We run robots in our own hotels, and night staff still carry most room orders by hand. We need a hotel delivery robot that takes meals and parcels from the lobby to the rooms, calls the lift by radio, and that our own technicians can repair.

1. It serves up to four rooms in a trip. Each guest can reach only their own order and has no latch to work. It must also take one parcel of 330 × 330 × 260 mm.
2. It carries 20 kg, 10 kg on each of two levels, and survives 20 kg put on one level by mistake.
3. Laden, it travels at 0.8 m/s, climbs 5 degrees, and holds there without power. It crosses lift sills of 10 mm.
4. It is at most 550 mm wide, 650 mm long and 1,200 mm high, turns within a 700 mm circle, and weighs at most 60 kg empty.
5. It runs nine hours on a charge and recharges within eight, by hand lead or on our docks. A dock has two sprung contacts, one above the other, 35 mm apart and centred 156 mm above the floor. Each presses with 20 N and needs a flat landing of 70 × 10 mm.
6. It stops before people, luggage, glass and stair heads. A stop control cuts all driven motion. No powered part may trap a guest's fingers.
7. A standing guest can read and touch a screen of at least 10 inches.
8. One technician changes the battery with hand tools within 15 minutes.
9. We expect 3,000 a year. This is a middle-priced product: purchase cost matters, and so does every hour out of service.
10. The maker should have its own sheet metal, machining, electronics and assembly shops, with regular suppliers of mouldings, castings, extrusions, rubber, springs, sintered and turned parts, and coatings.

The designer's answer:

**What the corridor and the lift ask for**

I budget 48 kg empty, so 68 kg laden. On 5 degrees the weight pulls back with 68 × 9.81 × sin 5° = 58 N. Pulling away at 1 m/s² adds 68 N. The two drive wheels must therefore push with 126 N, and the brakes must hold 58 N with the power off.

The 700 mm turning circle settles the wheel layout. With the drive axle at the rear, 185 mm behind the middle, the front corner of a body this long would sweep a circle of about 950 mm. I put the drive wheels in the middle and a castor near each corner. The robot then turns on its own centre, and its corners sweep 617 mm.

**Six wheels on an uneven floor**

Six rigid wheels would leave the drive wheels hanging in the first dip. Springing the castors would let a tall body sway. So the castors are rigid and each drive wheel swings on a trailing arm, 7 degrees or 12 mm each way.

A 3 mm wire spring, 187 mm free and 157.5 mm fitted, gives about 75 N. It stands 150 mm from the pivot and the axle 100 mm, so it adds 113 N at the wheel. With 37 N of wheel and arm, each tyre presses with 150 N. More preload would grip better on sills but lift the castors sooner.

The wheels are bought 165 mm hub motors rated at 6.5 N m. The climb asks 126 × 0.0825 / 2 = 5.2 N m of each. Holding asks 2.4 N m, against a spring-applied brake of 4 N m.

Each arm is a bent 3 mm steel channel on a 10 mm pin in polymer bushes. A dowel and a diamond pin at each joint set the wheel's direction. Two round dowels would need the pitches of block and sheet to agree within hundredths.

**A low pan and a stack of floors**

The steel pan has its middle 36 mm above the floor for the battery. Its ends are raised to 100 mm, the height of a castor. Above it stand pillars, a base deck, a 30 mm slot for the lidar, and two bays between four aluminium posts. I considered letting the plastic shells carry the load, but then every knock on a panel would disturb the door hinges. The decks are needed anyway as floors and hinge seats, so they are the frame.

The lidar looks through the slot. The spacers that bridge it stand behind the lidar's cross line and leave about 200 degrees free. The upper floor is two 3 mm plates held 40 mm apart by twelve standoffs. The gap stiffens the floor and houses the cranks and rods of the doors.

**Four guests, two bays**

Drawers would give four private spaces, but a 330 mm parcel cannot span two of them. One wide door to a level would show both guests' orders. I use two leaves to a level with a removable divider between them. A shut leaf on either side traps the divider's nose, so a guest cannot pull it out.

**Opening a leaf without stealing bay width**

A motor on the hinge line would need 32 mm, and only about 24 mm lies there between liner and shell. The motors sit behind the liners instead. Each turns a 43 mm crank, and a 356 mm rod between the tiers swings a 52 mm lever on the leaf. The crank turns 156 degrees at 60 degrees a second, so a swing takes 2.6 s.

Shut, the crank rests on a stop 5 degrees past dead centre. A pull on the leaf goes into that stop, not into the gears. Open, it stops 29 degrees short of the other dead centre. A push of about 14 N then slips a 2 N m tolerance ring and closes the leaf without harm.

The worm gear motor gives 1 N m, which in mid-swing is 1 × 52/43 = 1.2 N m at the hinge, or 5 N at the leaf's edge. Its current limit allows 1.5 N m. With a 12 mm finger in the closing gap the linkage raises that to about 20 N, and the door board reverses when the current rises. At the hinge side a soft EPDM lip folds away. The rod, 10 × 4.76 mm, buckles only at about 1.4 kN.

**How the pieces are made at 3,000 a year**

Shells, liners and leaves are moulded in ABS with 3 mm walls. Their curved skins repeat often enough to pay for tools. Plastic moves against aluminium: over the 353 mm from a side shell's fixed point to its farthest pin, 0.1% of shrinkage scatter and 15 K make 0.7 mm. Each side shell therefore hangs on one round eye, and its other fixings are slots with 1.5 mm each way.

Decks, brackets and arms are laser-cut from two thicknesses of sheet, and most are then bent. Their hole patterns can then follow changes in the bought units. Bearing holes are reamed afterwards. The crank, at 12,000 a year, is sintered with its hub. The 24,000 link pins are cold-headed.

**Power, stop circuit and wiring**

The pack holds 48 × 15 = 720 Wh. The stop button's first channel opens the relays of wheels and doors and lets the brakes fall. Its second disables the servo driver. With the power on and the stop button reset, the release button lifts the brakes while it is held, so staff can push the robot.

Computers, lidar, stereo cameras, ultrasonic sensors, screen and radios are bought. Four floor sensors, two forward and two back, aim beyond the castors. A trunk of cables rises behind the liners through grommets, with plugs at both ends. Each wheel's cable hangs in a slack loop beside its arm.

**Building it and getting back in**

The pan takes castors, arms, tray and sensors first, then pillars and base deck. Once the lower liner is in, the middle floor, built on the bench with all four door drives, goes between the posts as one unit. Upper liner, head, leaves and shells follow.

The battery comes last, from below, on a cover with four screws. Its socket finds a floating plug as it rises. The rear hatch opens on both door boards. Without power, a leaf is opened by turning its crank from behind the rear shell.

**Check against the brief**

- **Four orders, one parcel:** met. Each leaf opens its own half. With the divider out, a bay is at least 382 mm wide, 292 mm high and 353 mm deep, measured from the divider's guides on the back wall.
- **10 kg on each level, 20 kg by mistake:** to be tested. I estimate 0.5 mm of sag at the upper floor's front edge under 10 kg.
- **0.8 m/s:** not shown. 556 degrees a second on a 165 mm wheel gives just that, but a laden or worn tyre rolls on a smaller radius. The driver must be set faster to suit, and the motor's top speed under load confirmed.
- **5 degrees:** met for motor and brake torque. Grip is to be tested: pulling away uphill needs a friction of 126/300 = 0.42, and more where a wheel hangs low in a dip.
- **10 mm sills:** missed from rest, and to be tested with a run-up. The two laden front castors carry 207 N and need about 190 N, but the tyres grip with about 180 N at a friction of 0.6. Castor wheels of 100 mm would need about 155 N; the pan's ends must rise to take them. The ballast described below could raise that to about 200 N, so the drive wheels' springs must then press harder too.
- **Size:** met, at 459 × 553 × 1,077 mm over contact strip and charging screws. The wider stance described below makes that at most 539 × 633 mm on the floor.
- **Turning circle:** met, at 617 mm, and at up to 697 mm with the wider stance.
- **Mass:** met, with a budget of 48 kg. The sum of the pieces is nearer 50 kg, which leaves about 10 kg for the larger pan and ballast described below.
- **Nine hours:** to be tested. A 12 Ah pack would give 576/62 = 9.3 h when new, and ageing would use up that margin. The 15 Ah pack gives 720/62 = 11.6 h, and still lasts nine hours at 9 × 62/720 = 78% of its capacity. Its case has room for the 40 or so cells of 5 Ah, 21 mm across and 70 mm long. The 62 W is an estimate and must be measured over a night's work: 10% more would ask for 85%.
- **Recharge within eight hours:** to be tested. 15 Ah at 2.5 A takes 6 h plus the taper. At 2 A it would take 7.5 h before the taper, so docks and hand charger must give 2.5 A. Staff must also turn the main switch off for the charge, on a dock too: left on, computers, lidar, screen, cameras and radios draw about 33 W or 0.7 A, and the remaining 1.8 A would take 8.3 h.
- **Docks:** met. Between its screw heads each strip offers 78 × 12 mm at the given heights.
- **Stair heads:** to be tested. The beams land 410 mm ahead of the castors, and a stop takes 0.05 × 800 + 320 = 360 mm.
- **People, luggage and glass:** to be tested.
- **Stop control:** met in the circuit.
- **Fingers:** to be tested.
- **Screen:** met, 11.6 inches, sloped at 21 degrees, with its middle about 1,030 mm above the floor.
- **Lift call:** to be tested. The radio is aboard, but the receiver that each lift needs has still to be specified.
- **Battery in 15 minutes:** missed without a stand, on which the robot must first go; with one, the time is to be tested. One technician can't safely lift 50 kg, so the stand must raise the robot by a hand crank and steady its body, for the low part of the pan is only about 230 mm long; where it takes hold has to be worked out, and each hotel needs one.
- **Repair and hours out of service:** not shown. The time to change each bought unit must be measured, above all a door motor on the middle floor.
- **Maker:** still to be chosen. The link pins also need a cold-heading supplier, which your list lacks.
- **Cost:** not costed. Pieces, tools and assembly must be priced at 3,000 a year before release.

The main weakness is a push at the head. Empty, and with its mass centred, about 26 N from behind starts to lift the rear castors, because the drive wheels already carry 300 N. About 57 N would tip it, since the body first leans 4 degrees on its sprung wheels, and its mass, some 400 mm up, moves 30 mm toward the front castors. The gentle ramp keeps the castors down in normal driving on the level, but an emergency stop can rock the robot. A guest who leans on the head can push that hard, so the robot isn't yet safe among guests: the castors must stand farther apart under a larger pan, skirt and base covers, with the charging strips brought out to match. The 700 mm circle leaves about 40 mm at each corner for that, enough to raise the 57 N only to about 73 N. The floor beams must then be aimed anew, and a push test from all sides must show how much ballast the pan needs too, within the 60 kg and at some cost in climbing. The model that follows has neither this wider stance with its ballast, nor the larger castors, nor the lifting stand, and all three hold up its release.

design.py (build123d, millimetres) builds the pieces and their assembly, and ends with product, the parts list, where each made piece names the folder of its shop programs. Its other words: bodies: what moves as one, the first standing still; joins: how the copies of a body hold; joints: a tree, each at 0 in the pose drawn; stops: copies that meet at the end of a range; loops: pins that close a linkage; rolls: how it runs on the floor; springs: their two ends; cables: drawn only; order: each copy with the way it comes from, and how far; show: about six seconds of the product at work; along: threaded on before the wire is fixed; bends: pressed aside as the other moves; carries: the load of its use; yearly: how many are made in a year; spec: the ratings, loads, sizes and flows of such a product; drives: what moves each axis; tools: tool points with their payload. Part 1 of 5:

FILE: design.py
"""Hotel delivery robot: two hub motor wheels on sprung arms, four castors, two bays behind four powered doors."""

import functools
import math

from build123d import *


UP, DOWN, FRONT, BACK = (0, 0, 1), (0, 0, -1), (0, -1, 0), (0, 1, 0)
SIDES = {"right": 1, "left": -1}
ON = (Align.CENTER, Align.CENTER, Align.MIN)
UNDER = (Align.CENTER, Align.CENTER, Align.MAX)
OUTWARD = (Align.CENTER, Align.MIN)
FAR = 1200  # beyond any piece


def pair(x, y):
    return [(x, y), (-x, y)]


def four(x, y, about=(0, 0)):
    return [(about[0] + u, about[1] + v) for u, v in pair(x, -y) + pair(x, y)]


# Stock and standard holes
PLATE, SHEET = 3.04, 1.9  # 11 and 14 gauge; the inside radius of a bend is one thickness
WALL, DRAFT = 3, 1  # mouldings
SLOPE = math.tan(math.radians(DRAFT))
CLEAR = {3: 3.4, 4: 4.5, 5: 5.5, 6: 6.6, 8: 9}  # ISO 273, medium
PITCH = {3: 0.5, 4: 0.7, 5: 0.8, 6: 1}
CLINCH = {3: (4.2, 6.3, 1.5), 4: (5.4, 7.9, 2), 5: (6.4, 8.7, 2), 6: (8.7, 11, 4)}  # hole, body, height
BOSS_D, BOSS_PILOT, TAPPING_CLEAR = 7, 2.9, 4  # for 3.5 mm thread-forming screws
INSERT_BOSS, INSERT_HOLE = 9, 5  # for M4 heat-set inserts
DOWEL, DOWEL_SEAT, DOWEL_SLIP = (4, 12), (3.98, 8), 4.02  # ISO 2338; reamed tight in a block and free in the sheet under it
DOWEL_PILOT = (3.8, 10)
DIAMOND_HEAD, DIAMOND_SHANK_L, DIAMOND_SLIP = (6, 7), 6, 6.02  # DIN 6321 C; its shank takes a dowel's seat, its head is free in the sheet
DIAMOND_LAND, DIAMOND_FLANK, DIAMOND_TIP = 1, 30, (4, 15)  # width of each land, angle of the flats, length and angle of the lead-in
DRILL_POINT = 0.3  # height of a 118 degree point, in diameters

# Skin: a rounded rectangle with bowed ends and sides, whose walls lean in toward the head
HALF_W, HALF_D = 228, 273
CORNER_R, END_R, SIDE_R = 110, 1100, 4000
LEAN_FROM, LEAN_R = 795, 780
HULL_Z = (190, 995)
SEAM = 1
SKIRT_Z = (35, 109)
SKIRT_FLANGE, COVER_FLANGE = 22, 30
FLANGE_RELIEF, CASTOR_RELIEF = (432, 246), (376, 440)  # clear wheels and pillars, and the castors' nuts
STRIP_Z, STRIP_T, STRIP_TO = (48, 72), 3.5, -185  # contact strip
SHOULDER_FROM, SHOULDER_SETBACK = 190, 28
EYE_X, EYE_Z, EYE_SIZE = 62, 219, (32, 11)  # windows of the lower stereo camera
SONAR_X, SONAR_Z, SONAR_PITCH, SONAR_D = 106, 170, 26, 12
SLOT_H, SLOT_TO = 30, -110  # lidar slot
DOOR_Z = {"lower": (267, 591), "upper": (616, 953)}
DOOR_GAP, DOOR_EDGE = 4, -207.5
SHELL_Z, SHELL_EDGE = (235, 954), 203
SHELL_PLAY = 1.5  # each shell hangs on one round hole; its other fixings are slots, so much longer each way
GUARD_ROOT, GUARD_T, GUARD_LAP, TAPE = -175, 2.5, 12, 0.1  # soft front edge of each side shell
BAND_Z = (594, 613)
BAND_FLANGE, BAND_SCREWS = 25, pair(20, -254) + pair(100, -250)
VISOR_Z, VISOR_HALF, VISOR_R = (929, 954), (63, 80), 16  # window of the upper camera
BROW_Y, BROW_Z, BROW_HALF, BROW_WALL = (-275, -256), (941.5, 953.5), (43, 51), 2.5  # its middle stands out over the doors
HEAD_Z, HEAD_HINGE, SCREEN_TILT = 955, -308, 21
# Sections of the head, fanned about a line ahead of its rim: front, rear, half width, corner radius
HEAD_ROWS = [(51.5, 564.5, 211.5, 94), (53.5, 541, 206, 96), (58, 487, 198, 98), (67, 411, 189, 99), (84, 334, 178, 100)]
SCREEN, DISPLAY = (257, 144), (278, 166, 8)  # 11.6 inch, 16:9
SCREEN_OPENING, SCREEN_BOSSES, SCREEN_RIB_X = (308, 165), four(147, 40), 158
GASKET_T, GASKET_SEAT, GASKET_W, SCREEN_PAD = 3, 2, 4, (8, 70)  # foam, squeezed by a third
SCREEN_DEEP = DISPLAY[2] + GASKET_SEAT
SPIGOT, SPIGOT_Y = (308.2, 176.8), 0.9
SHELF_Z, SHELF_FROM, SHELF_W = 1012, 135, 220  # button shelf behind the screen
STOP_AT, BUTTONS = (0, 172), pair(42, 172)
HATCH, HATCH_Z, HATCH_LEDGE = (200, 160), 385, 16
HATCH_SCREWS = four(90, 70, (0, HATCH_Z))
WELL_D = 12  # screw wells of the rear shell

# Chassis
FLOOR_Z, WING_Z, PAN_HALF, PAN_W, PAN_INSET = 36, 100, 116, 436, 6
FLOOR_TOP, WING_TOP = FLOOR_Z + PLATE, WING_Z + PLATE
CASTORS, CASTOR_HOLES = four(148, 185), (30.75, 25.75)
CASTOR_BOLTS = [p for castor in CASTORS for p in four(*CASTOR_HOLES, castor)]
TIE, TIE_X, TIE_SCREW, CLIP_Y = (16, 292), 102, 136, -95  # straps that close the well into a box
SKIRT_SCREWS = four(85, 255) + four(210, 140)
PILLARS, PILLAR_D, PILLAR_L = four(206, 100), 14, 195
BASE_TOP = FLOOR_TOP + PILLAR_L
FRONT_PILLARS, FRONT_PILLAR_L = pair(72, -153), BASE_TOP - WING_TOP  # they prop the lower deck on both sides of the lidar
COVER_SCREWS = {"front": pair(100, -220) + pair(205, -135), "rear": pair(70, 250) + pair(190, 208)}
COVER_CLEAR = 4.8  # ISO 273, coarse: room for the covers' shrinkage

# Drive and suspension
WHEEL_D, WHEEL_W, WHEEL_X = 165, 45, 185
AXLE_D, AXLE_FLATS, AXLE_END, AXLE_Z = 15, 12, 108, WHEEL_D / 2
ARM_X, ARM_W, ARM_Y, ARM_DEPTH = 135, 44, (-111, 68), 34.5
ARM_TOP = AXLE_Z - AXLE_FLATS / 2
PIVOT_Y, PIVOT_Z, PIVOT_D, ARM_SWING = -100, 51, 10, 7
LOOP_R, LOOP_DIP = 20, 30  # the wheel cable's slack loop: its radius, and the angle at which it falls from the axle
PIN_D, PIN_L, PIN_HEAD, PIN_GROOVE = PIVOT_D - 0.04, 49, (14, 3), (8, ARM_W + 0.6, 1.1)  # groove for DIN 6799 8
BLOCK, BLOCK_Y, BLOCK_SCREWS, BLOCK_BORE = (35.5, 50, 28), -87, (-86, -70), 12
CLAMP, CLAMP_SLOT, CLAMP_SCREWS = (44, 40, 20), (AXLE_D + 0.05, AXLE_FLATS - 0.4), four(9, 14)
BLOCK_DOWELS, CLAMP_DOWELS = [(-12, 0), (12, 19)], [(0, -14), (0, 14)]  # a dowel, then a diamond pin: they set each wheel's direction
BUFFER_D, BUFFER_H, BUMP_H, DROOP_Y = 20, 25, 15, -32
SPRING_Y, SPRING_D, SPRING_WIRE, SPRING_COILS, SPRING_FREE = 50, 30, 3, 16, 187  # 150 N under each wheel: the castors stay down on 5 degrees
SPRING_L = BASE_TOP - ARM_TOP
GUIDE_D, GUIDE_L, GUIDE_LEAD, GUIDE_TIP = 22, 123.4, 2, (12, 55)  # the slim tip leaves the lower coils room to follow the arm
THREAD_L = 16  # blind threads in pillars, posts and guides

# Equipment of the base
BATTERY, BATTERY_OPENING = (160, 180, 83), (164, 194)
BATTERY_COVER_W, BATTERY_LIP, BATTERY_SCREWS, BATTERY_PLAY = 204, (148, 20), four(93, 60), 1
BATTERY_NOSE, BATTERY_PLUG, BATTERY_PLUG_AT, BATTERY_PLUG_HOLES = (15.5, 8, 12), (22, 14, 14), (56, 22), [(0, -12), (0, 12)]
PAD, PAD_Y = (140, 30, 6), 70  # squeezed by a third
TRAY, TRAY_LIFT, TRAY_FEET = (166, 286), 20, four(60, 136)
TRAY_Z = WING_TOP + TRAY_LIFT
STANDOFF_L, BOARD_T = 8, 1.6
POWER_BOARD, MOTION_BOARD, DOOR_BOARD, BOARD_EDGE = (150, 90), (110, 66), (90, 56), 5
POWER_AT, MOTION_AT = (0, 85), (-20, 4)
DRIVER, DRIVER_AT, DRIVER_HOLES = (150, 97, 31), (0, -80), (69, 35)
IMU, IMU_AT, IMU_HOLE = (40, 28, 12), (56, -10), 15
COMPUTER, COMPUTER_AT, COMPUTER_HOLES = (130, 78, 45), (0, 186), (72, 25)
LIDAR, LIDAR_HEAD, LIDAR_Y, LIDAR_HOLES = (70, 70, 44), (62, 30), -176, four(28, 28)
LIDAR_DROP, LIDAR_EARS = 48, four(53, 22)
CAMERA_H, CAMERA_DEEP, CAMERA_HOLE, CAMERA_UP = 24, 20, 22.5, {"base": 20, "head": 16.5}
SENSOR_Y, SENSOR_H, SENSOR_TILT, SONAR_HOLE = -247, 76, 40, 26
FOOT, FOOT_SCREWS = (100, 21), pair(35, 13)  # foot of each upright bracket
# A floor sensor looks out through the skirt along each castor's track. Its beam lands 410 ahead of that castor;
# from 0.8 m/s the robot stops in 360, with 50 ms of delay and the driver's ramp.
FLOOR_SENSOR, FLOOR_SENSOR_HOLE, FLOOR_LENS_D, FLOOR_SOCKET_H = (36, 14, 8), 13, 7, 4
FLOOR_TABS, FLOOR_TAB_W, FLOOR_DIP, FLOOR_SPLAY = four(44, 254), 38, 14, 20
FLOOR_WINDOWS, FLOOR_WINDOW = pair(51, 79.5), (16, 11)
PANEL_Y, PANEL, PANEL_Z, REAR_SONARS = 248, (280, 80), 156, pair(95, 207)
FAN_X, MAIN_SWITCH_X, SOCKET_X = -105, 96, 127
JOGGLE, JOGGLE_FROM, JOGGLE_ANGLE, JOGGLE_W = 10, 66, 45, 54  # brings switch and socket up to the cover
SOCKET_FOOT, SOCKET_FEET = (52, 24), [(108, 238), (132, 238)]  # on two standoffs, which take the plug's force into the pan
CARRIER, CARRIER_WALL, CARRIER_SCREW = (126, 64, 24), 2.5, 54
CONTACT, CONTACT_PITCH, CONTACT_SCREW = (100, 12, 1.52), 35, 43
BAFFLE, BAFFLE_SCREWS = (438, 26), pair(150, 13)

# Frame and bays
POSTS, POST, POST_SCREW = four(203.5, 125), (10, 25, 660), 7
DECK_INSET, BASE_DECK_INSET, HEAD_DECK_INSET = 8, 6, 17.5
HANGER_L = 40  # the hangers join middle deck and drive plate into one stiff floor
HANGERS = pair(40, -240) + pair(106, -206) + pair(90, -90) + four(182, 90) + pair(50, 240)
DRIVE_WINDOW, DRIVE_WINDOW_Y = (200, 280), 80
ROOM = (POST[2] - HANGER_L - 2 * PLATE) / 2  # from a bay's deck to the plate over it
FLOORS = {"lower": BASE_TOP + SLOT_H + 2 * PLATE}
FLOORS["upper"] = FLOORS["lower"] + POST[2] - ROOM
DRIVE_PLATE_Z, HEAD_DECK_Z = (floor + ROOM for floor in FLOORS.values())
HEAD_DECK_TOP = HEAD_DECK_Z + PLATE
TAB_L, TAB_HOLE, RELIEF = 21, 12.5, 4  # bent tabs of the decks, measured from the end of the bend
REAR_TAB, VISOR_TAB = (90, 245, 24), (57, -242, 16)  # x, outer face, width
TAB_RISE = 2 * PLATE + TAB_HOLE
REAR_LEVELS = {"Lower deck": FLOORS["lower"] - PLATE + TAB_RISE, "Middle deck": FLOORS["upper"] - PLATE + TAB_RISE, "Head deck": HEAD_DECK_TOP - TAB_RISE}
REAR_SCREWS = [p for z in REAR_LEVELS.values() for p in pair(REAR_TAB[0], z)]
BAY_W, BAY_H, BAY_BACK, BAY_R, BAY_DRAFT = 390, 300, 160, 12, 0.6
MOUTH, APRON = -190, -231  # front of the liner's walls and of its floor; the door gear lies above and below them
SPRUE_AT, SPRUE_HOLE = (16, BAY_BACK + WALL, BAY_H / 2), 7
JAMB_T, JAMB_FROM, JAMB_H, JAMB_SCREWS, JAMB_PINS, JAMB_PIN_OUT = 2, 199, 270, (60, 230), (40, 210), 4
JAMB_LEAD, WASHER = 0.8, (12, 1)  # lead-in of the eyes; the screws' captive washers
POST_FACE = POSTS[-1][1] + POST[1] / 2
POST_BACK = POST[1] - POST_FACE  # of the front posts
DIVIDER_T, DIVIDER_SLOT, DIVIDER_H, DIVIDER_NOSE, TOOTH = 3, 3.8, (298.5, 291), (24, 2.5), (15, 2.5)
DIVIDER_FRONT = APRON - DIVIDER_NOSE[1] - 0.5
GROOVE_LEVELS, GROOVE_MOUTH, GROOVE_DEEP = (40, 150, 260), 14, (6, 15)
SEAL_X, SEAL_W, SEAL_T = (6, 112), 6.8, 8  # the deck's edge squeezes its width by 26%
TRUNK, DOOR_LEADS, LIGHT_LEAD = pair(18, 200), pair(62, 190), (86, -222)
DOOR_BOARD_AT = {"lower": (95, 200), "upper": (-95, 200)}  # both on the lower deck, behind the hatch
HEAD_FEET, HEAD_STANDOFF_L = pair(115, -207) + pair(140, 176), 45
HEAD_SOCKET, HEAD_SOCKET_AT, HEAD_PLUG_H = (14, 8, 12), (0, 228), 10
SCREEN_COMPUTER, SCREEN_COMPUTER_AT = (146, 102), (0, 30)
RADIO, RADIO_HOLE = (44, 60, 16), 35
RADIOS = {"Wi-Fi radio": (-140, -20), "4G radio": (-140, 80), "Lift radio": (140, 30)}
SPEAKERS = pair(80, 196)
# The upper camera looks down past the doors, and sees the floor from 0.1 to 2.9 m ahead of the bumper
CAMERA_MODULE, CAMERA_MODULE_HOLE, CAMERA_BASELINE = (74, 14, 10), 32, 50
CAMERA_Y, CAMERA_DIP, CAMERA_STUDS = -246, 50, pair(28, 14)

# Door gear. Each leaf is the rocker of a crank and rod that lie between the tiers. Shut, the crank rests on a
# stop past dead centre, which locks the leaf and keeps a pull on it off the gearbox. Open, it stops 29 degrees short of the other
# dead centre, so that a push of about 14 N on the leaf slips the tolerance ring and swings the leaf to.
HINGE_X, HINGE_Y, DOOR_SWING = 199, -163, 100
WEB_Y, WEB_FROM, WEB_H, NECK, ARM_GAP, HUB_D = -238, 5, 297, (121, 152), 2.2, 15
ARM_SPAN = ROOM + 2 * ARM_GAP + 4 * PLATE  # over both hooks
HOOK = [(NECK[1] - HINGE_X, 21), (-4, -6), (5.5, 4.5), (-29, 48.5), (-52, 48.5), (NECK[0] - HINGE_X, 10)]  # from the hinge
LEAF_COLUMNS, LEAF_ROWS, LEAF_RIB, LEAF_PEG = (20, 140), (-126, -42, 42, 126), 1.2, (7.5, 4.5, 2.5)  # rows from the middle of the bay
LEAF_SCREWS = [(x, z) for x in LEAF_COLUMNS for z in LEAF_ROWS]
DOOR_PIN_D, DOOR_PIN_L, DOOR_PIN_HEAD, DOOR_PIN_GROOVE = 6, 11.5, (10, 1.2), (5, 9.4, 0.75)  # groove for DIN 6799 5
LINK_PIN_D, LINK_PIN_L, LINK_COLLAR, LINK_GROOVE = 5.95, 10, (12, 1.3), (5, 7.6, 0.8)  # the rod's pins
LINK_SHANK, LINK_HEAD = 5, (7, 1)  # riveted in arm and crank
LEVER_R, CRANK_R, OVER_CENTRE, ROD_L, ROD_W, ROD_T, ROD_EYE = 52, 43, 5, 356, 10, 4.76, 18
CRANK_SHUT, CRANK_SWING = 90 - OVER_CENTRE, 156
LEVER, THROW = Vector(LEVER_R, 0).rotate(Axis.Z, 180 - DOOR_SWING / 2), Vector(CRANK_R, 0).rotate(Axis.Z, CRANK_SHUT)
LEVER_PIN = (HINGE_X + LEVER.X, HINGE_Y + LEVER.Y)
CRANK_PIN = (LEVER_PIN[0] + THROW.X, LEVER_PIN[1] + math.sqrt(ROD_L ** 2 - THROW.X ** 2))
MOTOR_AT = (LEVER_PIN[0], CRANK_PIN[1] - THROW.Y)
CRANK_W, CRANK_T, CRANK_BOSS, CRANK_HUB, CRANK_TOP = 20, PLATE, 24, (15.95, 10), ARM_GAP + PLATE
STOP_R, STOP_HEAD = 22, (8.5, 5)  # the stops are ISO 4762 M5 heads
MAGNET_R, MAGNET_SEAT, HALL_L, HALL_EAR = 24, 6.1, 8, 9  # for a 6 x 3 magnet
TOLERANCE_RING, RING_GRIP = (10, 11.5, 10), 0.08  # shaft, seat, width; interference on each
COUPLING_D, COUPLING_L, COUPLING_COLLAR, COUPLING_BORE = 16, 22.9, 8, 6
COUPLING_GROOVE, COUPLING_CHAMFER = (9.6, 21.1, 1.1), 0.1  # groove for DIN 471 10
MOTOR_MIDDLE = -8.5
MOTOR_HOLES = four(16.5, 9, (MOTOR_MIDDLE, 0))
MOTOR_BRACKET, MOTOR_EAR, MOTOR_FOOT = (52, 28, 16), 15, 41.5

# Keyed plugs on the boards, from each board's middle
POWER_PLUGS = {"battery": (-36, 32), "drives": (-32, -32), "dock": (-17, 35), "charger": (-1, 35), "computer": (18, 32),
               "trunk": (34, 32), "fan": (52, 33), "stop": (4, -39), "motion": (52, -32), "switch": (-12, -39),
               "signals": (26, -40), "brake right": (-63, 27), "brake left": (-63, 14)}
MOTION_PLUGS = {"supply": (36, 26), "doors": (16, 26), "computer": (-2, 26), "buttons": (-18, 26), "signals": (-36, 26),
                "floor front left": (-39, -27), "sonar left": (-28, -27), "bumper": (-16, -27), "driver": (2, -27), "sonar right": (22, -27),
                "floor front right": (34, -27), "rear left": (-49, 10), "rear right": (49, 10), "inertial": (49, -6),
                "floor rear left": (-49, -18), "floor rear right": (49, -18)}
DOOR_PLUGS = {"bus": (-9, 21), "next": (9, 21), "motor right": (27, 21), "motor left": (-27, 21), "shut right": (27, -21),
              "open right": (11, -21), "shut left": (-27, -21), "open left": (-11, -21), "light": (37, -8)}


# ---------------------------------------------------------------- shared features

def at(x, y, z, way=UP):
    """A place whose z axis points the given way."""
    return Location(Plane((x, y, z), x_dir=(0, 0, -way[0]) if way[0] else (1, 0, 0), z_dir=way))


def spots(points, z, way=UP):
    return [at(x, y, z, way) for x, y in points]


def board_holes(size, about=(0, 0)):
    return four(size[0] / 2 - BOARD_EDGE, size[1] / 2 - BOARD_EDGE, about)


def zone(x=(-FAR, FAR), y=(-FAR, FAR), z=(-FAR, FAR)):
    """A box between limits, to trim with."""
    return Solid.make_box(x[1] - x[0], y[1] - y[0], z[1] - z[0], Plane((x[0], y[0], z[0])))


def rounded(half_w, front, rear, corner_r, inset=0):
    """Eight tangent arcs: two ends, two sides and four corners."""
    side, radius, quarters = Vector(half_w - SIDE_R, 0), corner_r - inset, []
    for way, depth in ((-1, front), (1, rear)):
        end = Vector(0, depth - END_R)
        a, b, span = SIDE_R - corner_r, END_R - corner_r, (end - side).length
        turn = math.degrees(math.acos((a * a + span * span - b * b) / (2 * a * span)))
        centre = side + (end - side).normalized().rotate(Axis.Z, turn) * a
        u, v = (centre - side).normalized(), (centre - end).normalized()
        points = [centre + w.normalized() * radius for w in (u, u + v, v)] + [Vector(0, depth - inset)]
        quarters.append([Vector(p.X, way * p.Y) for p in points])
    right = [*quarters[0][::-1], Vector(half_w - inset, 0), *quarters[1]]
    ring = right[1:] + [Vector(-p.X, p.Y) for p in right[-2::-1]] + right[1:2]
    return Wire([Edge.make_three_point_arc(*ring[k:k + 3]) for k in range(0, 16, 2)])


def outline(inset=0, z=0, setback=0):
    return rounded(HALF_W, HALF_D - setback, HALF_D, CORNER_R, inset).moved(Pos(0, 0, z))


def plan(inset, setback=0):
    return Face(outline(inset, 0, setback))


def upright(inset, z0, z1):
    return Solid.extrude(Face(outline(inset, z0)), (0, 0, z1 - z0))


def flared(*rows):
    """The plan through rows of (inset, z), straight from each to the next."""
    return Solid.make_loft([outline(*row) for row in rows], ruled=True)


def lean(z):
    return max(z - LEAN_FROM, 0) ** 2 / (2 * LEAN_R)


@functools.cache
def hull(inset):
    """The cabinet's body, so far under its outer face."""
    levels = [LEAN_FROM + (HULL_Z[1] - LEAN_FROM) * k / 4 for k in range(5)]
    top = Solid.make_loft([outline(inset + lean(z), z) for z in levels])
    return upright(inset, HULL_Z[0], LEAN_FROM).fuse(top)


@functools.cache
def skin():
    return hull(0).cut(hull(WALL))


def skirt_body(inset, z0, z1):
    return flared(*[(inset + (z - SKIRT_Z[1]) * SLOPE, z) for z in (z0, z1)])


@functools.cache
def base_body(inset, setback):
    """The base, so far under its outer face; its front rolls back by setback into a shoulder."""
    drafted = lambda z: inset + (z - SKIRT_Z[1]) * SLOPE
    if not setback:
        return flared(*[(drafted(z), z) for z in (SKIRT_Z[1], BASE_TOP - inset)])
    rise, rows = BASE_TOP - SHOULDER_FROM, []
    for k in range(5):
        up = (rise - inset) * k / 4
        steep = math.hypot(1, 2 * setback * up / rise ** 2)
        rows.append(outline(drafted(SHOULDER_FROM + up), SHOULDER_FROM + up, setback * (up / rise) ** 2 + inset * (steep - 1)))
    return flared(*[(drafted(z), z) for z in (SKIRT_Z[1], SHOULDER_FROM)]).fuse(Solid.make_loft(rows))


def head_plane(tilt, along):
    return Pos(0, HEAD_HINGE, HEAD_Z) * Rot(tilt, 0, 0) * Pos(0, along, 0)


SCREEN_PLACE = head_plane(SCREEN_TILT, (HEAD_ROWS[-1][0] + HEAD_ROWS[-1][1]) / 2)


@functools.cache
def head_body(inset):
    """The head with its button shelf, so far under its outer face."""
    last, sections = len(HEAD_ROWS) - 1, []
    for k, (front, rear, half_w, corner_r) in enumerate(HEAD_ROWS):
        low, high = max(k - 1, 0), min(k + 1, last)
        fan = math.radians(SCREEN_TILT / last) * (high - low)
        ahead, behind, aside = (inset * math.hypot(1, (HEAD_ROWS[high][i] - HEAD_ROWS[low][i]) / (fan * radius) * (1 if k else 0.5))
                                for i, radius in enumerate((front, rear, (front + rear) / 2)))
        half_l = (rear - behind - front - ahead) / 2
        section = rounded(half_w - aside, half_l, half_l, corner_r - inset)
        sections.append(section.moved(head_plane(SCREEN_TILT * k / last, front + ahead + half_l)))
    with BuildPart() as shelf:
        with BuildSketch(Plane.XY.offset(SHELF_Z - inset)), Locations((0, SHELF_FROM - inset)):
            RectangleRounded(SHELF_W + 2 * inset, 160, 20 + inset, align=OUTWARD)
        extrude(amount=70, taper=-8 * DRAFT)
    with BuildPart() as body:
        add(Solid.make_loft(sections))
        add(shelf.part, mode=Mode.SUBTRACT)
        if inset:
            split(bisect_by=Plane(SCREEN_PLACE).offset(-inset), keep=Keep.BOTTOM)
    return body.part


def peg(place, d, length):
    """A drafted round that stands on its small end."""
    return Solid.make_cone(d / 2, d / 2 + length * SLOPE * 0.6, length, Plane(place))


def pilot(place, length, d=BOSS_PILOT):
    """A drafted hole, from its mouth."""
    return Solid.make_cone(d / 2, d / 2 - length * SLOPE * 0.55, length, Plane(place))


def boss(place, length, d=BOSS_D, hole=BOSS_PILOT):
    """A cored boss, from its free end toward the wall."""
    return peg(place, d, length).cut(pilot(place, length, hole))


def tapped(place, m, depth):
    """A blind thread under a face, drilled three pitches deeper."""
    core, deep = (m - PITCH[m]) / 2, depth + 3 * PITCH[m]
    corners = [(0, 0), (m / 2, 0), (m / 2, -depth), (core, -depth), (core, -deep), (0, -deep - 2 * core * DRILL_POINT)]
    return Solid.revolve(Face(Wire.make_polygon([(r, 0, z) for r, z in corners])), 360, Axis.Z).moved(place)


def dowel_seats(points):
    """Blind reamed holes in the underside of a block, each with a lead-in and the drill's point."""
    (d, depth), (core, deep) = DOWEL_SEAT, DOWEL_PILOT
    corners = [(0, 0), (d / 2 + 0.3, 0), (d / 2, 0.3), (d / 2, depth), (core / 2, depth), (core / 2, deep), (0, deep + core * DRILL_POINT)]
    seat = Solid.revolve(Face(Wire.make_polygon([(r, 0, z) for r, z in corners])), 360, Axis.Z)
    return [seat.moved(Pos(*point)) for point in points]


def holes(points, d):
    """Round holes in the open sketch."""
    with Locations(*points):
        Circle(d / 2, mode=Mode.SUBTRACT)


def leg(sheet, start, heading, angle, t):
    """The plane of the leg beyond a bend that begins at start: x along the bend, y out along the leg, z through the sheet."""
    centre = 2 * t if angle > 0 else -t
    return Plane(sheet.location * Pos(*start) * Rot(0, 0, heading - 90) * Pos(0, 0, centre) * Rot(angle, 0, 0) * Pos(0, 0, -centre))


def fold(sheet, start, heading, angle, t, width):
    """Adds a bend to the open part, and gives the plane of the leg beyond it."""
    edge = Face(Wire.make_polygon([(-width / 2, 0, 0), (width / 2, 0, 0), (width / 2, 0, t), (-width / 2, 0, t)]))
    axis = Axis((0, 0, 2 * t), (1, 0, 0)) if angle > 0 else Axis((0, 0, -t), (-1, 0, 0))
    add(Solid.revolve(edge, abs(angle), axis).moved(sheet.location * Pos(*start) * Rot(0, 0, heading - 90)))
    return leg(sheet, start, heading, angle, t)


# ---------------------------------------------------------------- mouldings

def flange_opening(inset, z, setback=0):
    """What is cut from the top of a skirt or base cover, to leave a flange that is narrow beside the wheels."""
    with BuildPart() as opening:
        with BuildSketch(Plane.XY.offset(z - WALL - 0.5)):
            add(plan(inset, setback))
            RectangleRounded(*FLANGE_RELIEF, 5)
        extrude(amount=WALL + 1)
    return opening.part


def strip_lead_hole():
    return peg(at(0, 6 - HALF_D, sum(STRIP_Z) / 2, FRONT), 5, 60)


def floor_windows():
    """The floor sensors look out through these, which are drafted for a slide"""
    with BuildPart() as windows:
        with BuildSketch(Plane.XZ.offset(HALF_D - 8)), Locations(*FLOOR_WINDOWS):
            SlotOverall(*FLOOR_WINDOW)
        extrude(amount=50, taper=-DRAFT)
    return windows.part


def make_bumper_skirt():
    low, top = SKIRT_Z
    screws = [p for p in SKIRT_SCREWS if p[1] < 0]
    with BuildPart() as skirt:
        add(skirt_body(0, low, top))
        add(skirt_body(WALL, low - 1, top - WALL), mode=Mode.SUBTRACT)
        with BuildSketch(Plane.XY.offset(top)):  # lip that locates the base cover
            add(plan(WALL + 0.5))
            add(plan(WALL + 2.3), mode=Mode.SUBTRACT)
        extrude(amount=2.5)
        add(flange_opening(SKIRT_FLANGE, top), mode=Mode.SUBTRACT)
        with BuildSketch(Plane.XY.offset(top)):
            RectangleRounded(*CASTOR_RELIEF, 8)
        extrude(amount=-WALL, mode=Mode.SUBTRACT)
        add([peg(place, 10, top - WING_TOP - 1) for place in spots(screws, WING_TOP)])
        with Locations(*spots(screws, top)):
            Hole(CLEAR[4] / 2, 10)
        add([strip_lead_hole(), floor_windows()], mode=Mode.SUBTRACT)
        add(zone(y=(-FAR, -SEAM / 2)), mode=Mode.INTERSECT)
    return skirt.part


def base_cover(end, setback):
    with BuildPart() as cover:
        add(base_body(0, setback))
        add(base_body(WALL, setback), mode=Mode.SUBTRACT)
        add(flange_opening(COVER_FLANGE, BASE_TOP, setback), mode=Mode.SUBTRACT)
        add([peg(place, INSERT_BOSS, 7) for place in spots(COVER_SCREWS[end], BASE_TOP - 8.5)])
        with Locations(*spots(COVER_SCREWS[end], BASE_TOP)):
            Hole(INSERT_HOLE / 2, 9)
        add(zone(y=(-FAR, -SEAM / 2) if end == "front" else (SEAM / 2, FAR)), mode=Mode.INTERSECT)
    return cover.part


def front_openings():
    """Two camera windows and two pairs of sonar holes, drafted for a slide."""
    with BuildPart() as openings:
        with BuildSketch(Plane.XZ.offset(HALF_D - 32)):
            with Locations(*pair(EYE_X, EYE_Z)):
                SlotOverall(*EYE_SIZE)
            with Locations(*pair(SONAR_X, SONAR_Z)), GridLocations(SONAR_PITCH, 0, 2, 1):
                Circle(SONAR_D / 2 + 0.3)
        extrude(amount=70, taper=-DRAFT)
    return openings.part


def rear_openings():
    """Contact carrier, main switch, charging socket, sonars and fan vents, drafted for a slide"""
    with BuildPart() as openings:
        with BuildSketch(Plane(at(0, HALF_D - 20, PANEL_Z, BACK))):
            RectangleRounded(CARRIER[0] + 1, CARRIER[1] + 1, 8)
            with Locations((MAIN_SWITCH_X, 0), (SOCKET_X, 0)):
                Circle(13)
            with Locations(*[(x, PANEL_Z - z) for x, z in REAR_SONARS]), GridLocations(SONAR_PITCH, 0, 2, 1):
                Circle(SONAR_D / 2 + 0.3)
            with Locations((FAN_X, 0)), GridLocations(0, 8, 1, 7):
                SlotOverall(54, 4)
        extrude(amount=60, taper=-DRAFT)
    return openings.part


def make_front_base_cover():
    with BuildPart() as cover:
        add(base_cover("front", SHOULDER_SETBACK))
        add(front_openings(), mode=Mode.SUBTRACT)
    return cover.part


def make_rear_base_cover():
    with BuildPart() as cover:
        add(base_cover("rear", 0))
        add(rear_openings(), mode=Mode.SUBTRACT)
    return cover.part


def make_base_window():
    """A strip taped behind the shoulder, whose two panes stand in the camera windows."""
    face = Plane.XZ.offset(HALF_D + 2)
    with BuildPart() as panes:
        with BuildSketch(face), Locations(*pair(EYE_X, EYE_Z)):
            SlotOverall(EYE_SIZE[0] - 1, EYE_SIZE[1] - 1)
        extrude(amount=-45, taper=-DRAFT)
        add(base_body(1.2, SHOULDER_SETBACK), mode=Mode.INTERSECT)
    with BuildPart() as window:
        with BuildSketch(face), Locations((0, EYE_Z - 1)):
            RectangleRounded(2 * EYE_X + EYE_SIZE[0] + 16, EYE_SIZE[1] + 8, 3)
        extrude(amount=-45)
        add(base_body(WALL + 0.1, SHOULDER_SETBACK), mode=Mode.INTERSECT)
        add(panes.part)
        add(base_body(WALL + 1.7, SHOULDER_SETBACK), mode=Mode.SUBTRACT)
    return window.part


def visor(gap):
    """The camera window's outline, run through the front wall."""
    (low, top), (narrow, wide) = VISOR_Z, VISOR_HALF
    with BuildPart() as prism:
        with BuildSketch(Plane.XZ.offset(HALF_D - 45)) as shape:
            Polygon((-narrow - gap, low - gap), (narrow + gap, low - gap), (wide + gap, top), (-wide - gap, top), align=None)
            fillet(shape.vertices().group_by(Axis.Y)[0], VISOR_R + gap)
        extrude(amount=60)
    return prism.part


def brow(inset):
    """The camera's hood, so far under its outer face; its underside is a flat pane, square to the camera."""
    (front, root), (knee, top), (narrow, wide), deep = BROW_Y, BROW_Z, BROW_HALF, 30
    half, sill = narrow + (wide - narrow) * deep / (root - front), knee - deep / math.tan(math.radians(CAMERA_DIP))
    with BuildPart() as hood:
        with BuildSketch(Plane.YZ) as side:
            Polygon((front, knee), (front + deep, sill), (front + deep, top), (front, top - deep * SLOPE * 0.6), align=None)
            fillet(side.vertices().group_by(Axis.X)[0], 4)
            if inset:
                offset(amount=-inset)
        extrude(amount=half + 1, both=True)
        with BuildSketch(Plane.XY.offset(sill - 1)) as above:
            Polygon((-narrow, front), (narrow, front), (half, front + deep), (-half, front + deep), align=None)
            fillet(above.vertices().group_by(Axis.Y)[0], 10)
            if inset:
                offset(amount=-inset)
        extrude(amount=top - sill + 2, mode=Mode.INTERSECT)
    return hood.part


def make_head_window():
    with BuildPart() as window:
        add([boss(at(x, VISOR_TAB[1], z, FRONT), 25) for x, z in pair(VISOR_TAB[0], HEAD_DECK_Z + TAB_RISE)])
        add(hull(WALL / 2), mode=Mode.INTERSECT)
        add(skin().fuse(brow(0).cut(hull(WALL / 2))).intersect(visor(0)))
        add(brow(BROW_WALL), mode=Mode.SUBTRACT)
        with BuildSketch(Plane.XZ), Locations((0, VISOR_Z[0])):  # lets the divider's tooth pass
            RectangleRounded(DIVIDER_SLOT + 1, 2 * (HEAD_DECK_TOP - VISOR_Z[0]), 1)
        extrude(amount=FAR, mode=Mode.SUBTRACT)
    return window.part


@functools.cache
def door(tier):
    """The right leaf of a tier. Its bosses and ribs reach back to the door arm's web, with which they close a box."""
    middle, (peg_d, peg_core, peg_l) = FLOORS[tier] + ROOM / 2, LEAF_PEG
    web, deep = at(0, WEB_Y, middle, FRONT), HALF_D + WEB_Y
    seats, pegs = [web * Pos(x, z) for x, z in LEAF_SCREWS], [web * Pos(x, 0, -peg_l) for x in LEAF_COLUMNS]
    with BuildPart() as leaf:
        with BuildSketch(Plane(web)):
            with Locations(*[(x, 0) for x in LEAF_COLUMNS]):
                Rectangle(LEAF_RIB, LEAF_ROWS[-1] - LEAF_ROWS[0])
        extrude(amount=deep, taper=-0.55 * DRAFT)
        with BuildSketch(Plane(web)):
            with Locations(*[(LEAF_COLUMNS[0], z) for z in LEAF_ROWS]):
                Rectangle(HALF_W, LEAF_RIB, align=(Align.MIN, Align.CENTER))
        extrude(amount=deep, taper=-0.55 * DRAFT)
        add([peg(place, BOSS_D, deep) for place in seats] + [peg(place, peg_d, deep + peg_l) for place in pegs])
        add([pilot(place, deep) for place in seats] + [pilot(place, deep + peg_l, peg_core) for place in pegs], mode=Mode.SUBTRACT)
        add(hull(WALL / 2), mode=Mode.INTERSECT)
        add(skin().intersect(zone((DOOR_GAP / 2, FAR), (-FAR, DOOR_EDGE), DOOR_Z[tier])))
        if tier == "upper":
            add(visor(2), mode=Mode.SUBTRACT)
    return leaf.part


def mirrored(part):
    with BuildPart() as other:
        mirror(part, about=Plane.YZ)
    return other.part


def make_lower_right_door():
    return door("lower")


def make_lower_left_door():
    return mirrored(door("lower"))


def make_upper_right_door():
    return door("upper")


def make_upper_left_door():
    return mirrored(door("upper"))


JAMB_EYES = [(POSTS[0][0], floor + level) for floor in FLOORS.values() for level in JAMB_PINS]
JAMB_DATUM = JAMB_EYES[2]


def jamb_eyes():
    """One round eye and three upright slots, each with a lead-in toward its pin"""
    with BuildPart() as eyes:
        with BuildSketch(Plane.XZ.offset(-POST_BACK - JAMB_LEAD)) as shape:
            with Locations(JAMB_DATUM):
                Circle(CLEAR[3] / 2)
            with Locations(*[eye for eye in JAMB_EYES if eye != JAMB_DATUM]):
                SlotCenterToCenter(2 * SHELL_PLAY, CLEAR[3], rotation=90)
        extrude(amount=-JAMB_T)
        extrude(shape.sketch, amount=JAMB_LEAD + 0.3, taper=-45)
    return eyes.part


@functools.cache
def make_right_side_shell():
    edge, taper = POSTS[0][0] + POST[0] / 2, 0.55
    with BuildPart() as shell:
        for floor in FLOORS.values():  # jamb ribs: the front ones hook on pins, the rear ones are screwed through open slots
            with BuildSketch(Plane.YZ.offset(JAMB_FROM)), Locations(*[(y + JAMB_T / 2, floor + ROOM / 2) for y in (POST_BACK, POST_FACE)]):
                Rectangle(JAMB_T - 2 * (edge - JAMB_FROM) * SLOPE * taper, JAMB_H)
            extrude(amount=HALF_W - JAMB_FROM, taper=-taper * DRAFT)
            with BuildSketch(Plane.XZ), Locations(*[(POSTS[0][0] - 5, floor + level) for level in JAMB_SCREWS]):
                SlotCenterToCenter(10, 4 + 2 * SHELL_PLAY)
            extrude(amount=-POST_FACE - 5, mode=Mode.SUBTRACT)
        add(jamb_eyes(), mode=Mode.SUBTRACT)
        add(hull(WALL / 2), mode=Mode.INTERSECT)
        add(skin().intersect(zone((0, FAR), (GUARD_ROOT, SHELL_EDGE), SHELL_Z)))
        add(zone((0, FAR), (-SHELL_EDGE, GUARD_ROOT + GUARD_LAP)).cut(hull(WALL / 2)), mode=Mode.SUBTRACT)  # rebate for the finger guard
        with BuildSketch(Plane.YZ), Locations((SLOT_TO, DOOR_Z["lower"][0])):  # the end of the lidar slot
            RectangleRounded(200, 80, 10, align=(Align.MAX, Align.MAX))
        extrude(amount=FAR, mode=Mode.SUBTRACT)
    return shell.part


def make_left_side_shell():
    return mirrored(make_right_side_shell())


@functools.cache
def make_right_finger_guard():
    """A rubber lip, taped flush into the shell's rebate. It folds away under a finger, so that the leaves' hinge edges
    close on nothing hard"""
    height = DOOR_Z["lower"][0], SHELL_Z[1]
    with BuildPart() as guard:
        add(hull(0).intersect(zone((0, FAR), (-SHELL_EDGE, GUARD_ROOT + GUARD_LAP - 0.3), height)))
        add(hull(GUARD_T), mode=Mode.SUBTRACT)
        add(hull(WALL / 2 - TAPE).intersect(zone(y=(GUARD_ROOT - 0.3, FAR))), mode=Mode.SUBTRACT)
    return guard.part


def make_left_finger_guard():
    return mirrored(make_right_finger_guard())


def hatch_zone(grow, outer, inner):
    """The hatch's outline, grown all round, between two depths under the skin."""
    with BuildPart() as patch:
        with BuildSketch(Plane(at(0, SHELL_EDGE, HATCH_Z, BACK))):
            RectangleRounded(HATCH[0] + 2 * grow, HATCH[1] + 2 * grow, max(12 + grow, 8))
        extrude(amount=100)
        add(upright(outer, *HULL_Z), mode=Mode.INTERSECT)
        add(upright(inner, *HULL_Z), mode=Mode.SUBTRACT)
    return patch.part


def make_rear_shell():
    wells = [at(x, REAR_TAB[1], z, BACK) for x, z in REAR_SCREWS]
    datum, beside = pair(REAR_TAB[0], REAR_LEVELS["Middle deck"])
    with BuildPart() as shell:
        add([peg(place, WELL_D + 2 * WALL - 1, 35) for place in wells])
        add([peg(at(x, HALF_D - 20, z, BACK), BOSS_D, 13) for x, z in HATCH_SCREWS])
        add(hull(WALL / 2), mode=Mode.INTERSECT)
        add(skin().intersect(zone(y=(SHELL_EDGE + SEAM, FAR), z=SHELL_Z)))
        add(hatch_zone(2.5, WALL / 2, WALL + 2.2))
        add(hatch_zone(0, -1, WALL - 0.2), mode=Mode.SUBTRACT)
        add(hatch_zone(-HATCH_LEDGE, -1, 10), mode=Mode.SUBTRACT)
        add([peg(place * Pos(0, 0, WALL), WELL_D, 35) for place in wells], mode=Mode.SUBTRACT)
        with BuildSketch(Plane.XZ.offset(-REAR_TAB[1])):
            with Locations(datum):
                Circle(CLEAR[4] / 2)
            with Locations(beside):
                SlotCenterToCenter(SHELL_PLAY, CLEAR[4])
            with Locations(*[p for p in REAR_SCREWS if p not in (datum, beside)]):
                SlotCenterToCenter(2 * SHELL_PLAY, CLEAR[4] + 0.5, rotation=90)
        extrude(amount=-WALL - 1, mode=Mode.SUBTRACT)
        add([pilot(at(x, HALF_D - WALL, z, FRONT), 22) for x, z in HATCH_SCREWS], mode=Mode.SUBTRACT)
    return shell.part


HATCH_SEAT = HALF_D - 4.3  # flat seats under the hatch's screw heads


def make_service_hatch():
    with BuildPart() as hatch:
        add(hatch_zone(-SEAM / 2, 0, WALL - 0.2))
        with Locations(*[at(x, HATCH_SEAT, z, BACK) for x, z in HATCH_SCREWS]):
            Cylinder(4, 5, align=ON, mode=Mode.SUBTRACT)
            Hole(TAPPING_CLEAR / 2, 8)
        with BuildSketch(Plane(at(0, SHELL_EDGE, HATCH_Z, BACK))), GridLocations(64, 10, 2, 6):  # vents
            SlotOverall(54, 4)
        extrude(amount=100, mode=Mode.SUBTRACT)
    return hatch.part


def make_head_shell():
    middle, seat = SCREEN_PLACE.position.Y, HEAD_DECK_TOP + HEAD_STANDOFF_L
    with BuildPart() as ribs:  # the screen bracket's pads bear on these
        with BuildSketch(Plane(SCREEN_PLACE * Pos(0, 0, -DISPLAY[2]) * Rot(90, 0, 0))), Locations(*pair(SCREEN_RIB_X, 0)):
            Polygon((-0.9, 0), (0.9, 0), (1.1, DISPLAY[2] - 1), (-1.1, DISPLAY[2] - 1), align=None)
        extrude(amount=70, both=True)
        with BuildSketch(Plane.XY.offset(HEAD_Z)), Locations((0, middle)):
            Rectangle(FAR, 80)
        extrude(amount=150, taper=-3 * DRAFT, mode=Mode.INTERSECT)
    with BuildPart() as head:
        add([boss(place, 60, INSERT_BOSS, INSERT_HOLE) for place in spots(HEAD_FEET, seat)])
        add(head_body(WALL / 2), mode=Mode.INTERSECT)
        add(head_body(0).cut(head_body(WALL)))
        add(ribs.part)
        with BuildSketch(Plane.XY.offset(seat)), Locations((0, middle + 1)):
            RectangleRounded(*SCREEN_OPENING, 16)
        extrude(amount=120, taper=-0.6 * DRAFT, mode=Mode.SUBTRACT)
        with BuildSketch(Plane.XY.offset(SHELF_Z + 1)):
            with Locations(STOP_AT):
                Circle(22.3 / 2)  # IEC 60947-5-1 panel hole
            with Locations(*BUTTONS):
                Circle(16.2 / 2)
            with Locations(*pair(SPEAKERS[0][0], STOP_AT[1])), GridLocations(7, 0, 5, 1):  # speaker grilles
                SlotOverall(36, 3, rotation=90)
        extrude(amount=-WALL - 2, mode=Mode.SUBTRACT)
    return head.part


def make_top_cover():
    front, rear, half_w, corner_r = HEAD_ROWS[-1]
    with BuildPart() as cover:
        extrude(Face(rounded(half_w, (rear - front) / 2, (rear - front) / 2, corner_r, 1)), amount=WALL, dir=UP)
        fillet(cover.edges().group_by(Axis.Z)[-1], 2)
        with BuildSketch():
            RectangleRounded(SCREEN[0] + 1, SCREEN[1] + 1, 2)
        extrude(amount=WALL, mode=Mode.SUBTRACT)
        add([peg(place, BOSS_D, SCREEN_DEEP) for place in spots(SCREEN_BOSSES, -SCREEN_DEEP)])
        add([pilot(place, SCREEN_DEEP + 0.8) for place in spots(SCREEN_BOSSES, -SCREEN_DEEP)], mode=Mode.SUBTRACT)
        with BuildSketch(), Locations((0, SPIGOT_Y)):  # spigot that locates it in the head's opening
            RectangleRounded(*SPIGOT, 18)
            RectangleRounded(SPIGOT[0] - 3.6, SPIGOT[1] - 3.6, 16.2, mode=Mode.SUBTRACT)
        extrude(amount=-1.5)
    return cover.part


def band_body(inset):
    low, top = BAND_Z[0], BAND_Z[1] - inset
    return flared((inset, low), (inset + (top - low) * SLOPE, top))


def make_dark_band():
    top, seat = BAND_Z[1], DRIVE_PLATE_Z + PLATE
    with BuildPart() as band:
        add(band_body(0))
        add(band_body(WALL), mode=Mode.SUBTRACT)
        add(upright(BAND_FLANGE, top - WALL - 1, top + 1), mode=Mode.SUBTRACT)
        add(zone(y=(-FAR, -SHELL_EDGE - SEAM)), mode=Mode.INTERSECT)
        add([boss(place, top - WALL - seat) for place in spots(BAND_SCREWS, seat)])
    return band.part


def bay_body(grow, mouth=MOUTH):
    """A bay's room, grown all round. Its floor is level, so the ceiling takes the draft of both."""
    with BuildPart() as body:
        for y in (mouth, BAY_BACK + grow):
            taper = 2 * (y - MOUTH) * math.tan(math.radians(BAY_DRAFT))
            with BuildSketch(Plane.XZ.offset(-y)), Locations((0, WALL - grow)):
                Rectangle(BAY_W + 2 * grow - taper, BAY_H + 2 * grow - taper, align=OUTWARD)
        loft(ruled=True)
        fillet(body.edges().filter_by(lambda e: e.center().Y > mouth + 1), BAY_R + grow)
    return body.part


def flange_ways():
    """The room ahead of the liner's two flanges, drafted toward the mouth."""
    face = -POST_FACE - WALL
    wall = BAY_W / 2 + WALL - (face - MOUTH) * math.tan(math.radians(BAY_DRAFT)) - 0.05
    with BuildPart() as ways:
        for side in SIDES.values():
            for ahead in (0, 130):
                with BuildSketch(Plane.XZ.offset(ahead - face)), Locations((side * (wall + 25), WALL + BAY_H / 2)):
                    Rectangle(50 + 1.1 * ahead * SLOPE, JAMB_H + 2 + 2.4 * ahead * SLOPE)
            loft(ruled=True)
    return ways.part


def make_bay_liner():
    flat, (straight, deep) = BAY_W / 2 - BAY_R - 1, GROOVE_DEEP
    with BuildPart() as liner:
        add(bay_body(WALL))
        add(flange_ways(), mode=Mode.SUBTRACT)
        with BuildSketch(Plane.XZ.offset(POST_FACE)), Locations((0, WALL + BAY_H / 2)):  # side flanges
            RectangleRounded(2 * POSTS[0][0] + POST[0] + 2, JAMB_H, 4)
            holes([p for level in JAMB_SCREWS for p in pair(POSTS[0][0], level - WALL - BAY_H / 2)], CLEAR[4])
        extrude(amount=WALL)
        add(bay_body(0, MOUTH - 1), mode=Mode.SUBTRACT)
        with BuildSketch() as apron:  # the floor runs on to the doors, slotted for the divider's tooth
            Polygon((DIVIDER_SLOT / 2 - 0.2, MOUTH), (DIVIDER_SLOT / 2 + 0.1, APRON), (flat - 2, APRON), (flat, MOUTH), align=None)
            fillet(apron.vertices().group_by(Axis.Y)[0], 3)
            with Locations((0, MOUTH)):
                Rectangle(DIVIDER_SLOT, MOUTH - APRON - TOOTH[0] - 1, align=(Align.MIN, Align.MAX))
            mirror(about=Plane.YZ)
        extrude(amount=WALL, dir=UP)
        for side in SIDES.values():  # gussets that lead the divider into its groove
            for level in GROOVE_LEVELS:
                for out, inner in ((0, DIVIDER_SLOT / 2), (straight, DIVIDER_SLOT / 2 + 0.1), (deep, GROOVE_MOUTH / 2)):
                    outer = GROOVE_MOUTH / 2 + 2 - out * SLOPE
                    with BuildSketch(Plane.XZ.offset(out - BAY_BACK)), Locations((side * (inner + outer) / 2, level)):
                        Rectangle(outer - inner, 1.8 - 2.4 * out * SLOPE)
                loft(ruled=True)
        with Locations(at(*SPRUE_AT, BACK)):  # the sprue is drilled out, which vents the bay
            Hole(SPRUE_HOLE / 2, 2 * WALL)
    return liner.part

def make_divider():
    """Either shut door traps its T-shaped nose, and a tooth above and below keeps it from being pushed aside"""
    (high, low), (wide, thick), (long, deep) = DIVIDER_H, DIVIDER_NOSE, TOOTH
    with BuildPart() as divider:
        with BuildSketch() as shape:
            Polygon((DIVIDER_FRONT + 1, 0), (BAY_BACK - 1, 0), (BAY_BACK - 1, low), (MOUTH, high), (DIVIDER_FRONT + 1, high), align=None)
            fillet(shape.vertices().group_by(Axis.X)[-1], BAY_R + 2)
            with Locations((APRON, -deep)):
                RectangleRounded(long, ROOM - WALL + 2 * deep, 1.5, align=Align.MIN)
        extrude(amount=DIVIDER_T / 2, both=True)
        with BuildSketch(), Locations((DIVIDER_FRONT + thick / 2, high / 2)):
            Rectangle(thick, high - 4)
        extrude(amount=wide / 2, both=True, taper=DRAFT)
    return divider.part


def carrier_body(inset):
    with BuildPart() as body:
        with BuildSketch():
            RectangleRounded(CARRIER[0] - 2 * inset, CARRIER[1] - 2 * inset, 7.5 - inset)
        extrude(amount=CARRIER[2] - inset, taper=DRAFT)
        fillet(body.edges().group_by(Axis.Z)[-1], 3.5 - inset)
    return body.part


def make_contact_carrier():
    with BuildPart() as carrier:
        add(carrier_body(0))
        add(carrier_body(CARRIER_WALL), mode=Mode.SUBTRACT)
        add([boss(place, CARRIER[2] - 1) for place in spots(pair(CARRIER_SCREW, 0), 0)])
        with Locations(*four(CONTACT_SCREW, CONTACT_PITCH / 2)):
            Hole(CLEAR[4] / 2)
    return carrier.part


def make_door_seal():
    with BuildPart() as seal:
        with BuildSketch():
            add(plan(WALL))
            add(plan(WALL + SEAL_W), mode=Mode.SUBTRACT)
            with Locations((SEAL_X[0], 0)):
                Rectangle(SEAL_X[1] - SEAL_X[0], FAR, align=(Align.MIN, Align.MAX), mode=Mode.INTERSECT)
        extrude(amount=SEAL_T)
    return seal.part


def make_screen_gasket():
    inner = [side + 4 for side in SCREEN]
    with BuildPart() as gasket:
        with BuildSketch():
            RectangleRounded(*[side + 2 * GASKET_W for side in inner], 2 + GASKET_W)
            RectangleRounded(*inner, 2, mode=Mode.SUBTRACT)
        extrude(amount=GASKET_T)
    return gasket.part


def make_screen_pad():
    with BuildPart() as pad:
        Box(*SCREEN_PAD, GASKET_T, align=ON)
    return pad.part


def make_battery_pad():
    with BuildPart() as pad:
        Box(*PAD, align=ON)
    return pad.part


# ---------------------------------------------------------------- sheet metal

def shifted(points, x=0, y=0):
    return [(u + x, v + y) for u, v in points]


def by_cranks(points):
    """Points round a crank's axis, on both sides of the robot."""
    return [p for point in shifted(points, *MOTOR_AT) for p in pair(*point)]


SENSOR_FEET = shifted(FOOT_SCREWS, y=SENSOR_Y)
PANEL_FEET = [(x, PANEL_Y - y) for x, y in FOOT_SCREWS]
CAMERA_FEET = shifted(CAMERA_STUDS, y=CAMERA_Y)
BAFFLE_FEET = [(x, SLOT_TO - y) for x, y in BAFFLE_SCREWS]
COMPUTER_FEET = four(*COMPUTER_HOLES, COMPUTER_AT)
BLOCK_FEET = [p for y in BLOCK_SCREWS for p in pair(ARM_X, y)]
PAN_DOWELS, PAN_DIAMONDS = (shifted(pair(ARM_X, BLOCK_Y), *point) for point in BLOCK_DOWELS)
POST_SCREWS = [(x, y + way * POST_SCREW) for x, y in POSTS for way in (-1, 1)]
TRAY_BOARD_FEET = board_holes(POWER_BOARD, POWER_AT) + board_holes(MOTION_BOARD, MOTION_AT)
TRAY_UNIT_FEET = four(*DRIVER_HOLES, DRIVER_AT) + shifted(pair(IMU_HOLE, 0), *IMU_AT)
HEAD_BOARD_FEET = board_holes(SCREEN_COMPUTER, SCREEN_COMPUTER_AT)
DOOR_BOARD_FEET = [p for centre in DOOR_BOARD_AT.values() for p in board_holes(DOOR_BOARD, centre)]
BATTERY_PLUG_FEET = shifted(BATTERY_PLUG_HOLES, *BATTERY_PLUG_AT)
RADIO_FEET = [(x, y + way * RADIO_HOLE) for x, y in RADIOS.values() for way in (-1, 1)]
SPEAKER_PITCH, SPEAKER_CUT = 42, 48
SPEAKER_FEET = [p for centre in SPEAKERS for p in four(SPEAKER_PITCH / 2, SPEAKER_PITCH / 2, centre)]
GROMMET_HOLE, GROMMET_HEAD, STRIP_LEAD, REAR_LEAD = 20, 1.2, (0, -170), (-94, 218)

# Round a crank's axis, with x outboard
CRANK_ENDS = [(CRANK_SHUT, -1), (CRANK_SHUT + CRANK_SWING, 1)]  # shut and open: its angle, and the side that meets the stop
CRANK_STOPS = [tuple(Vector(STOP_R, way * (CRANK_W + STOP_HEAD[0]) / 2).rotate(Axis.Z, angle))[:2] for angle, way in CRANK_ENDS]
HALLS = [tuple(Vector(MAGNET_R, 0).rotate(Axis.Z, angle))[:2] for angle, way in CRANK_ENDS]
HALL_SCREWS, MOTOR_FEET = shifted(HALLS, -HALL_EAR), shifted(pair(MOTOR_FOOT, 0), MOTOR_MIDDLE)

# Self-clinching nuts, by thread size
PAN_NUTS = {4: SKIRT_SCREWS + TRAY_FEET + SENSOR_FEET + PANEL_FEET + SOCKET_FEET + COMPUTER_FEET, 6: four(TIE_X, TIE_SCREW)}
DROOP_STOPS, LIDAR_NUTS = pair(ARM_X, DROOP_Y), shifted(LIDAR_EARS, y=LIDAR_Y)

# Holes that are drilled and tapped after cutting, by thread size
GEAR_TAPS = {3: by_cranks(HALL_SCREWS)}
HEAD_DECK_TAPS = {3: RADIO_FEET + SPEAKER_FEET}

# Bushes: bore, seat, length, flange and its thickness
HINGE_BUSH, ROD_BUSH, CRANK_BUSH, PIVOT_BUSH = (6, 10, 6, 14, 2), (6, 8, 6, 12, 1), (16, 18, 6, 24, 1), (10, 12, 10, 18, 1)
HINGES = pair(HINGE_X, HINGE_Y)

SENSOR_UPRIGHT = leg(Plane.XY, (0, 2 * SHEET), -90, 90, SHEET)
SENSOR_SEAT = leg(SENSOR_UPRIGHT, (0, SENSOR_H), 90, SENSOR_TILT, SHEET)
CAMERA_BEND = 90 - CAMERA_DIP
CAMERA_SEAT = leg(Plane.XY, (0, 2 * SHEET), -90, CAMERA_BEND, SHEET)
PAN_WING = Plane.XY.offset(WING_Z - FLOOR_Z)
FLOOR_BENDS = [((x, y), math.copysign(90 - math.copysign(FLOOR_SPLAY, x), y), -90 - FLOOR_DIP) for x, y in FLOOR_TABS]  # start, heading, angle


def make_chassis_pan():
    flat, rise = PAN_HALF - PLATE, WING_Z - FLOOR_Z - 3 * PLATE
    with BuildPart() as pan:
        with BuildSketch():
            Rectangle(PAN_W, 2 * flat)
            with Locations(*pair(PAN_W / 2, 0)):  # wheel wells
                RectangleRounded(PAN_W - 2 * ARM_X - ARM_W, WHEEL_D + 3, 8, mode=Mode.SUBTRACT)
            with Locations(*pair(ARM_X + 10, SPRING_Y - 10)):  # the arms' tails dip in here
                RectangleRounded(ARM_W + 28, 72, 8, mode=Mode.SUBTRACT)
            RectangleRounded(*BATTERY_OPENING, 6, mode=Mode.SUBTRACT)
            holes(BATTERY_SCREWS, CLINCH[5][0])
            holes(PILLARS + BLOCK_FEET, CLEAR[6])
            holes(PAN_DOWELS, DOWEL_SLIP)
            holes(PAN_DIAMONDS, DIAMOND_SLIP)
            holes(DROOP_STOPS, CLINCH[6][0])
            holes([p for x, y in CLAMP_SCREWS[:2] for p in pair(ARM_X + x, y)], 11)  # a driver reaches the axle clamps through these
        extrude(amount=PLATE)
        for way in (-1, 1):
            wall = fold(Plane.XY, (0, way * flat), way * 90, 90, PLATE, PAN_W)
            with BuildSketch(wall):
                Rectangle(PAN_W, rise, align=OUTWARD)
            extrude(amount=PLATE)
            fold(wall, (0, rise), 90, -90, PLATE, PAN_W)
        with BuildSketch(PAN_WING):  # the raised ends, over the castors
            add(plan(PAN_INSET))
            Rectangle(PAN_W, FAR, mode=Mode.INTERSECT)
            Rectangle(FAR, 2 * (flat + 3 * PLATE), mode=Mode.SUBTRACT)
            holes(CASTOR_BOLTS, CLEAR[8])
            holes(FRONT_PILLARS, CLEAR[6])
            for m, points in PAN_NUTS.items():
                holes(points, CLINCH[m][0])
            holes([STRIP_LEAD, REAR_LEAD], GROMMET_HOLE)
        extrude(amount=PLATE)
        for bend in FLOOR_BENDS:  # tabs that aim the floor sensors
            with BuildSketch(tab(*bend, FLOOR_TAB_W, [-FLOOR_SENSOR_HOLE, FLOOR_SENSOR_HOLE], CLEAR[3], PAN_WING)), Locations((0, TAB_HOLE)):
                Circle(FLOOR_LENS_D / 2 + 0.2)
            extrude(amount=PLATE, mode=Mode.SUBTRACT)
    return pan.part


def make_pan_tie():
    with BuildPart() as tie:
        with BuildSketch():
            RectangleRounded(*TIE, 4)
            holes([(0, -TIE_SCREW), (0, TIE_SCREW)], CLEAR[6])
            holes([(0, CLIP_Y)], CLINCH[4][0])
        extrude(amount=PLATE)
    return tie.part


def make_battery_cover():
    """Closes the pan from below; the pack is lowered on it, between its two lips."""
    (wide, high), flat = BATTERY_LIP, BATTERY[1] + 2 * (BATTERY_PLAY - PLATE)
    with BuildPart() as cover:
        with BuildSketch():
            RectangleRounded(BATTERY_COVER_W, flat - 2 * RELIEF, 8)
            Rectangle(wide, flat)
            holes(BATTERY_SCREWS, CLEAR[5])
        extrude(amount=PLATE)
        for way in (-1, 1):
            with BuildSketch(fold(Plane.XY, (0, way * flat / 2), way * 90, 90, PLATE, wide)) as lip:
                Rectangle(wide, high, align=OUTWARD)
                fillet(lip.vertices().group_by(Axis.Y)[-1], 5)
            extrude(amount=PLATE)
    return cover.part
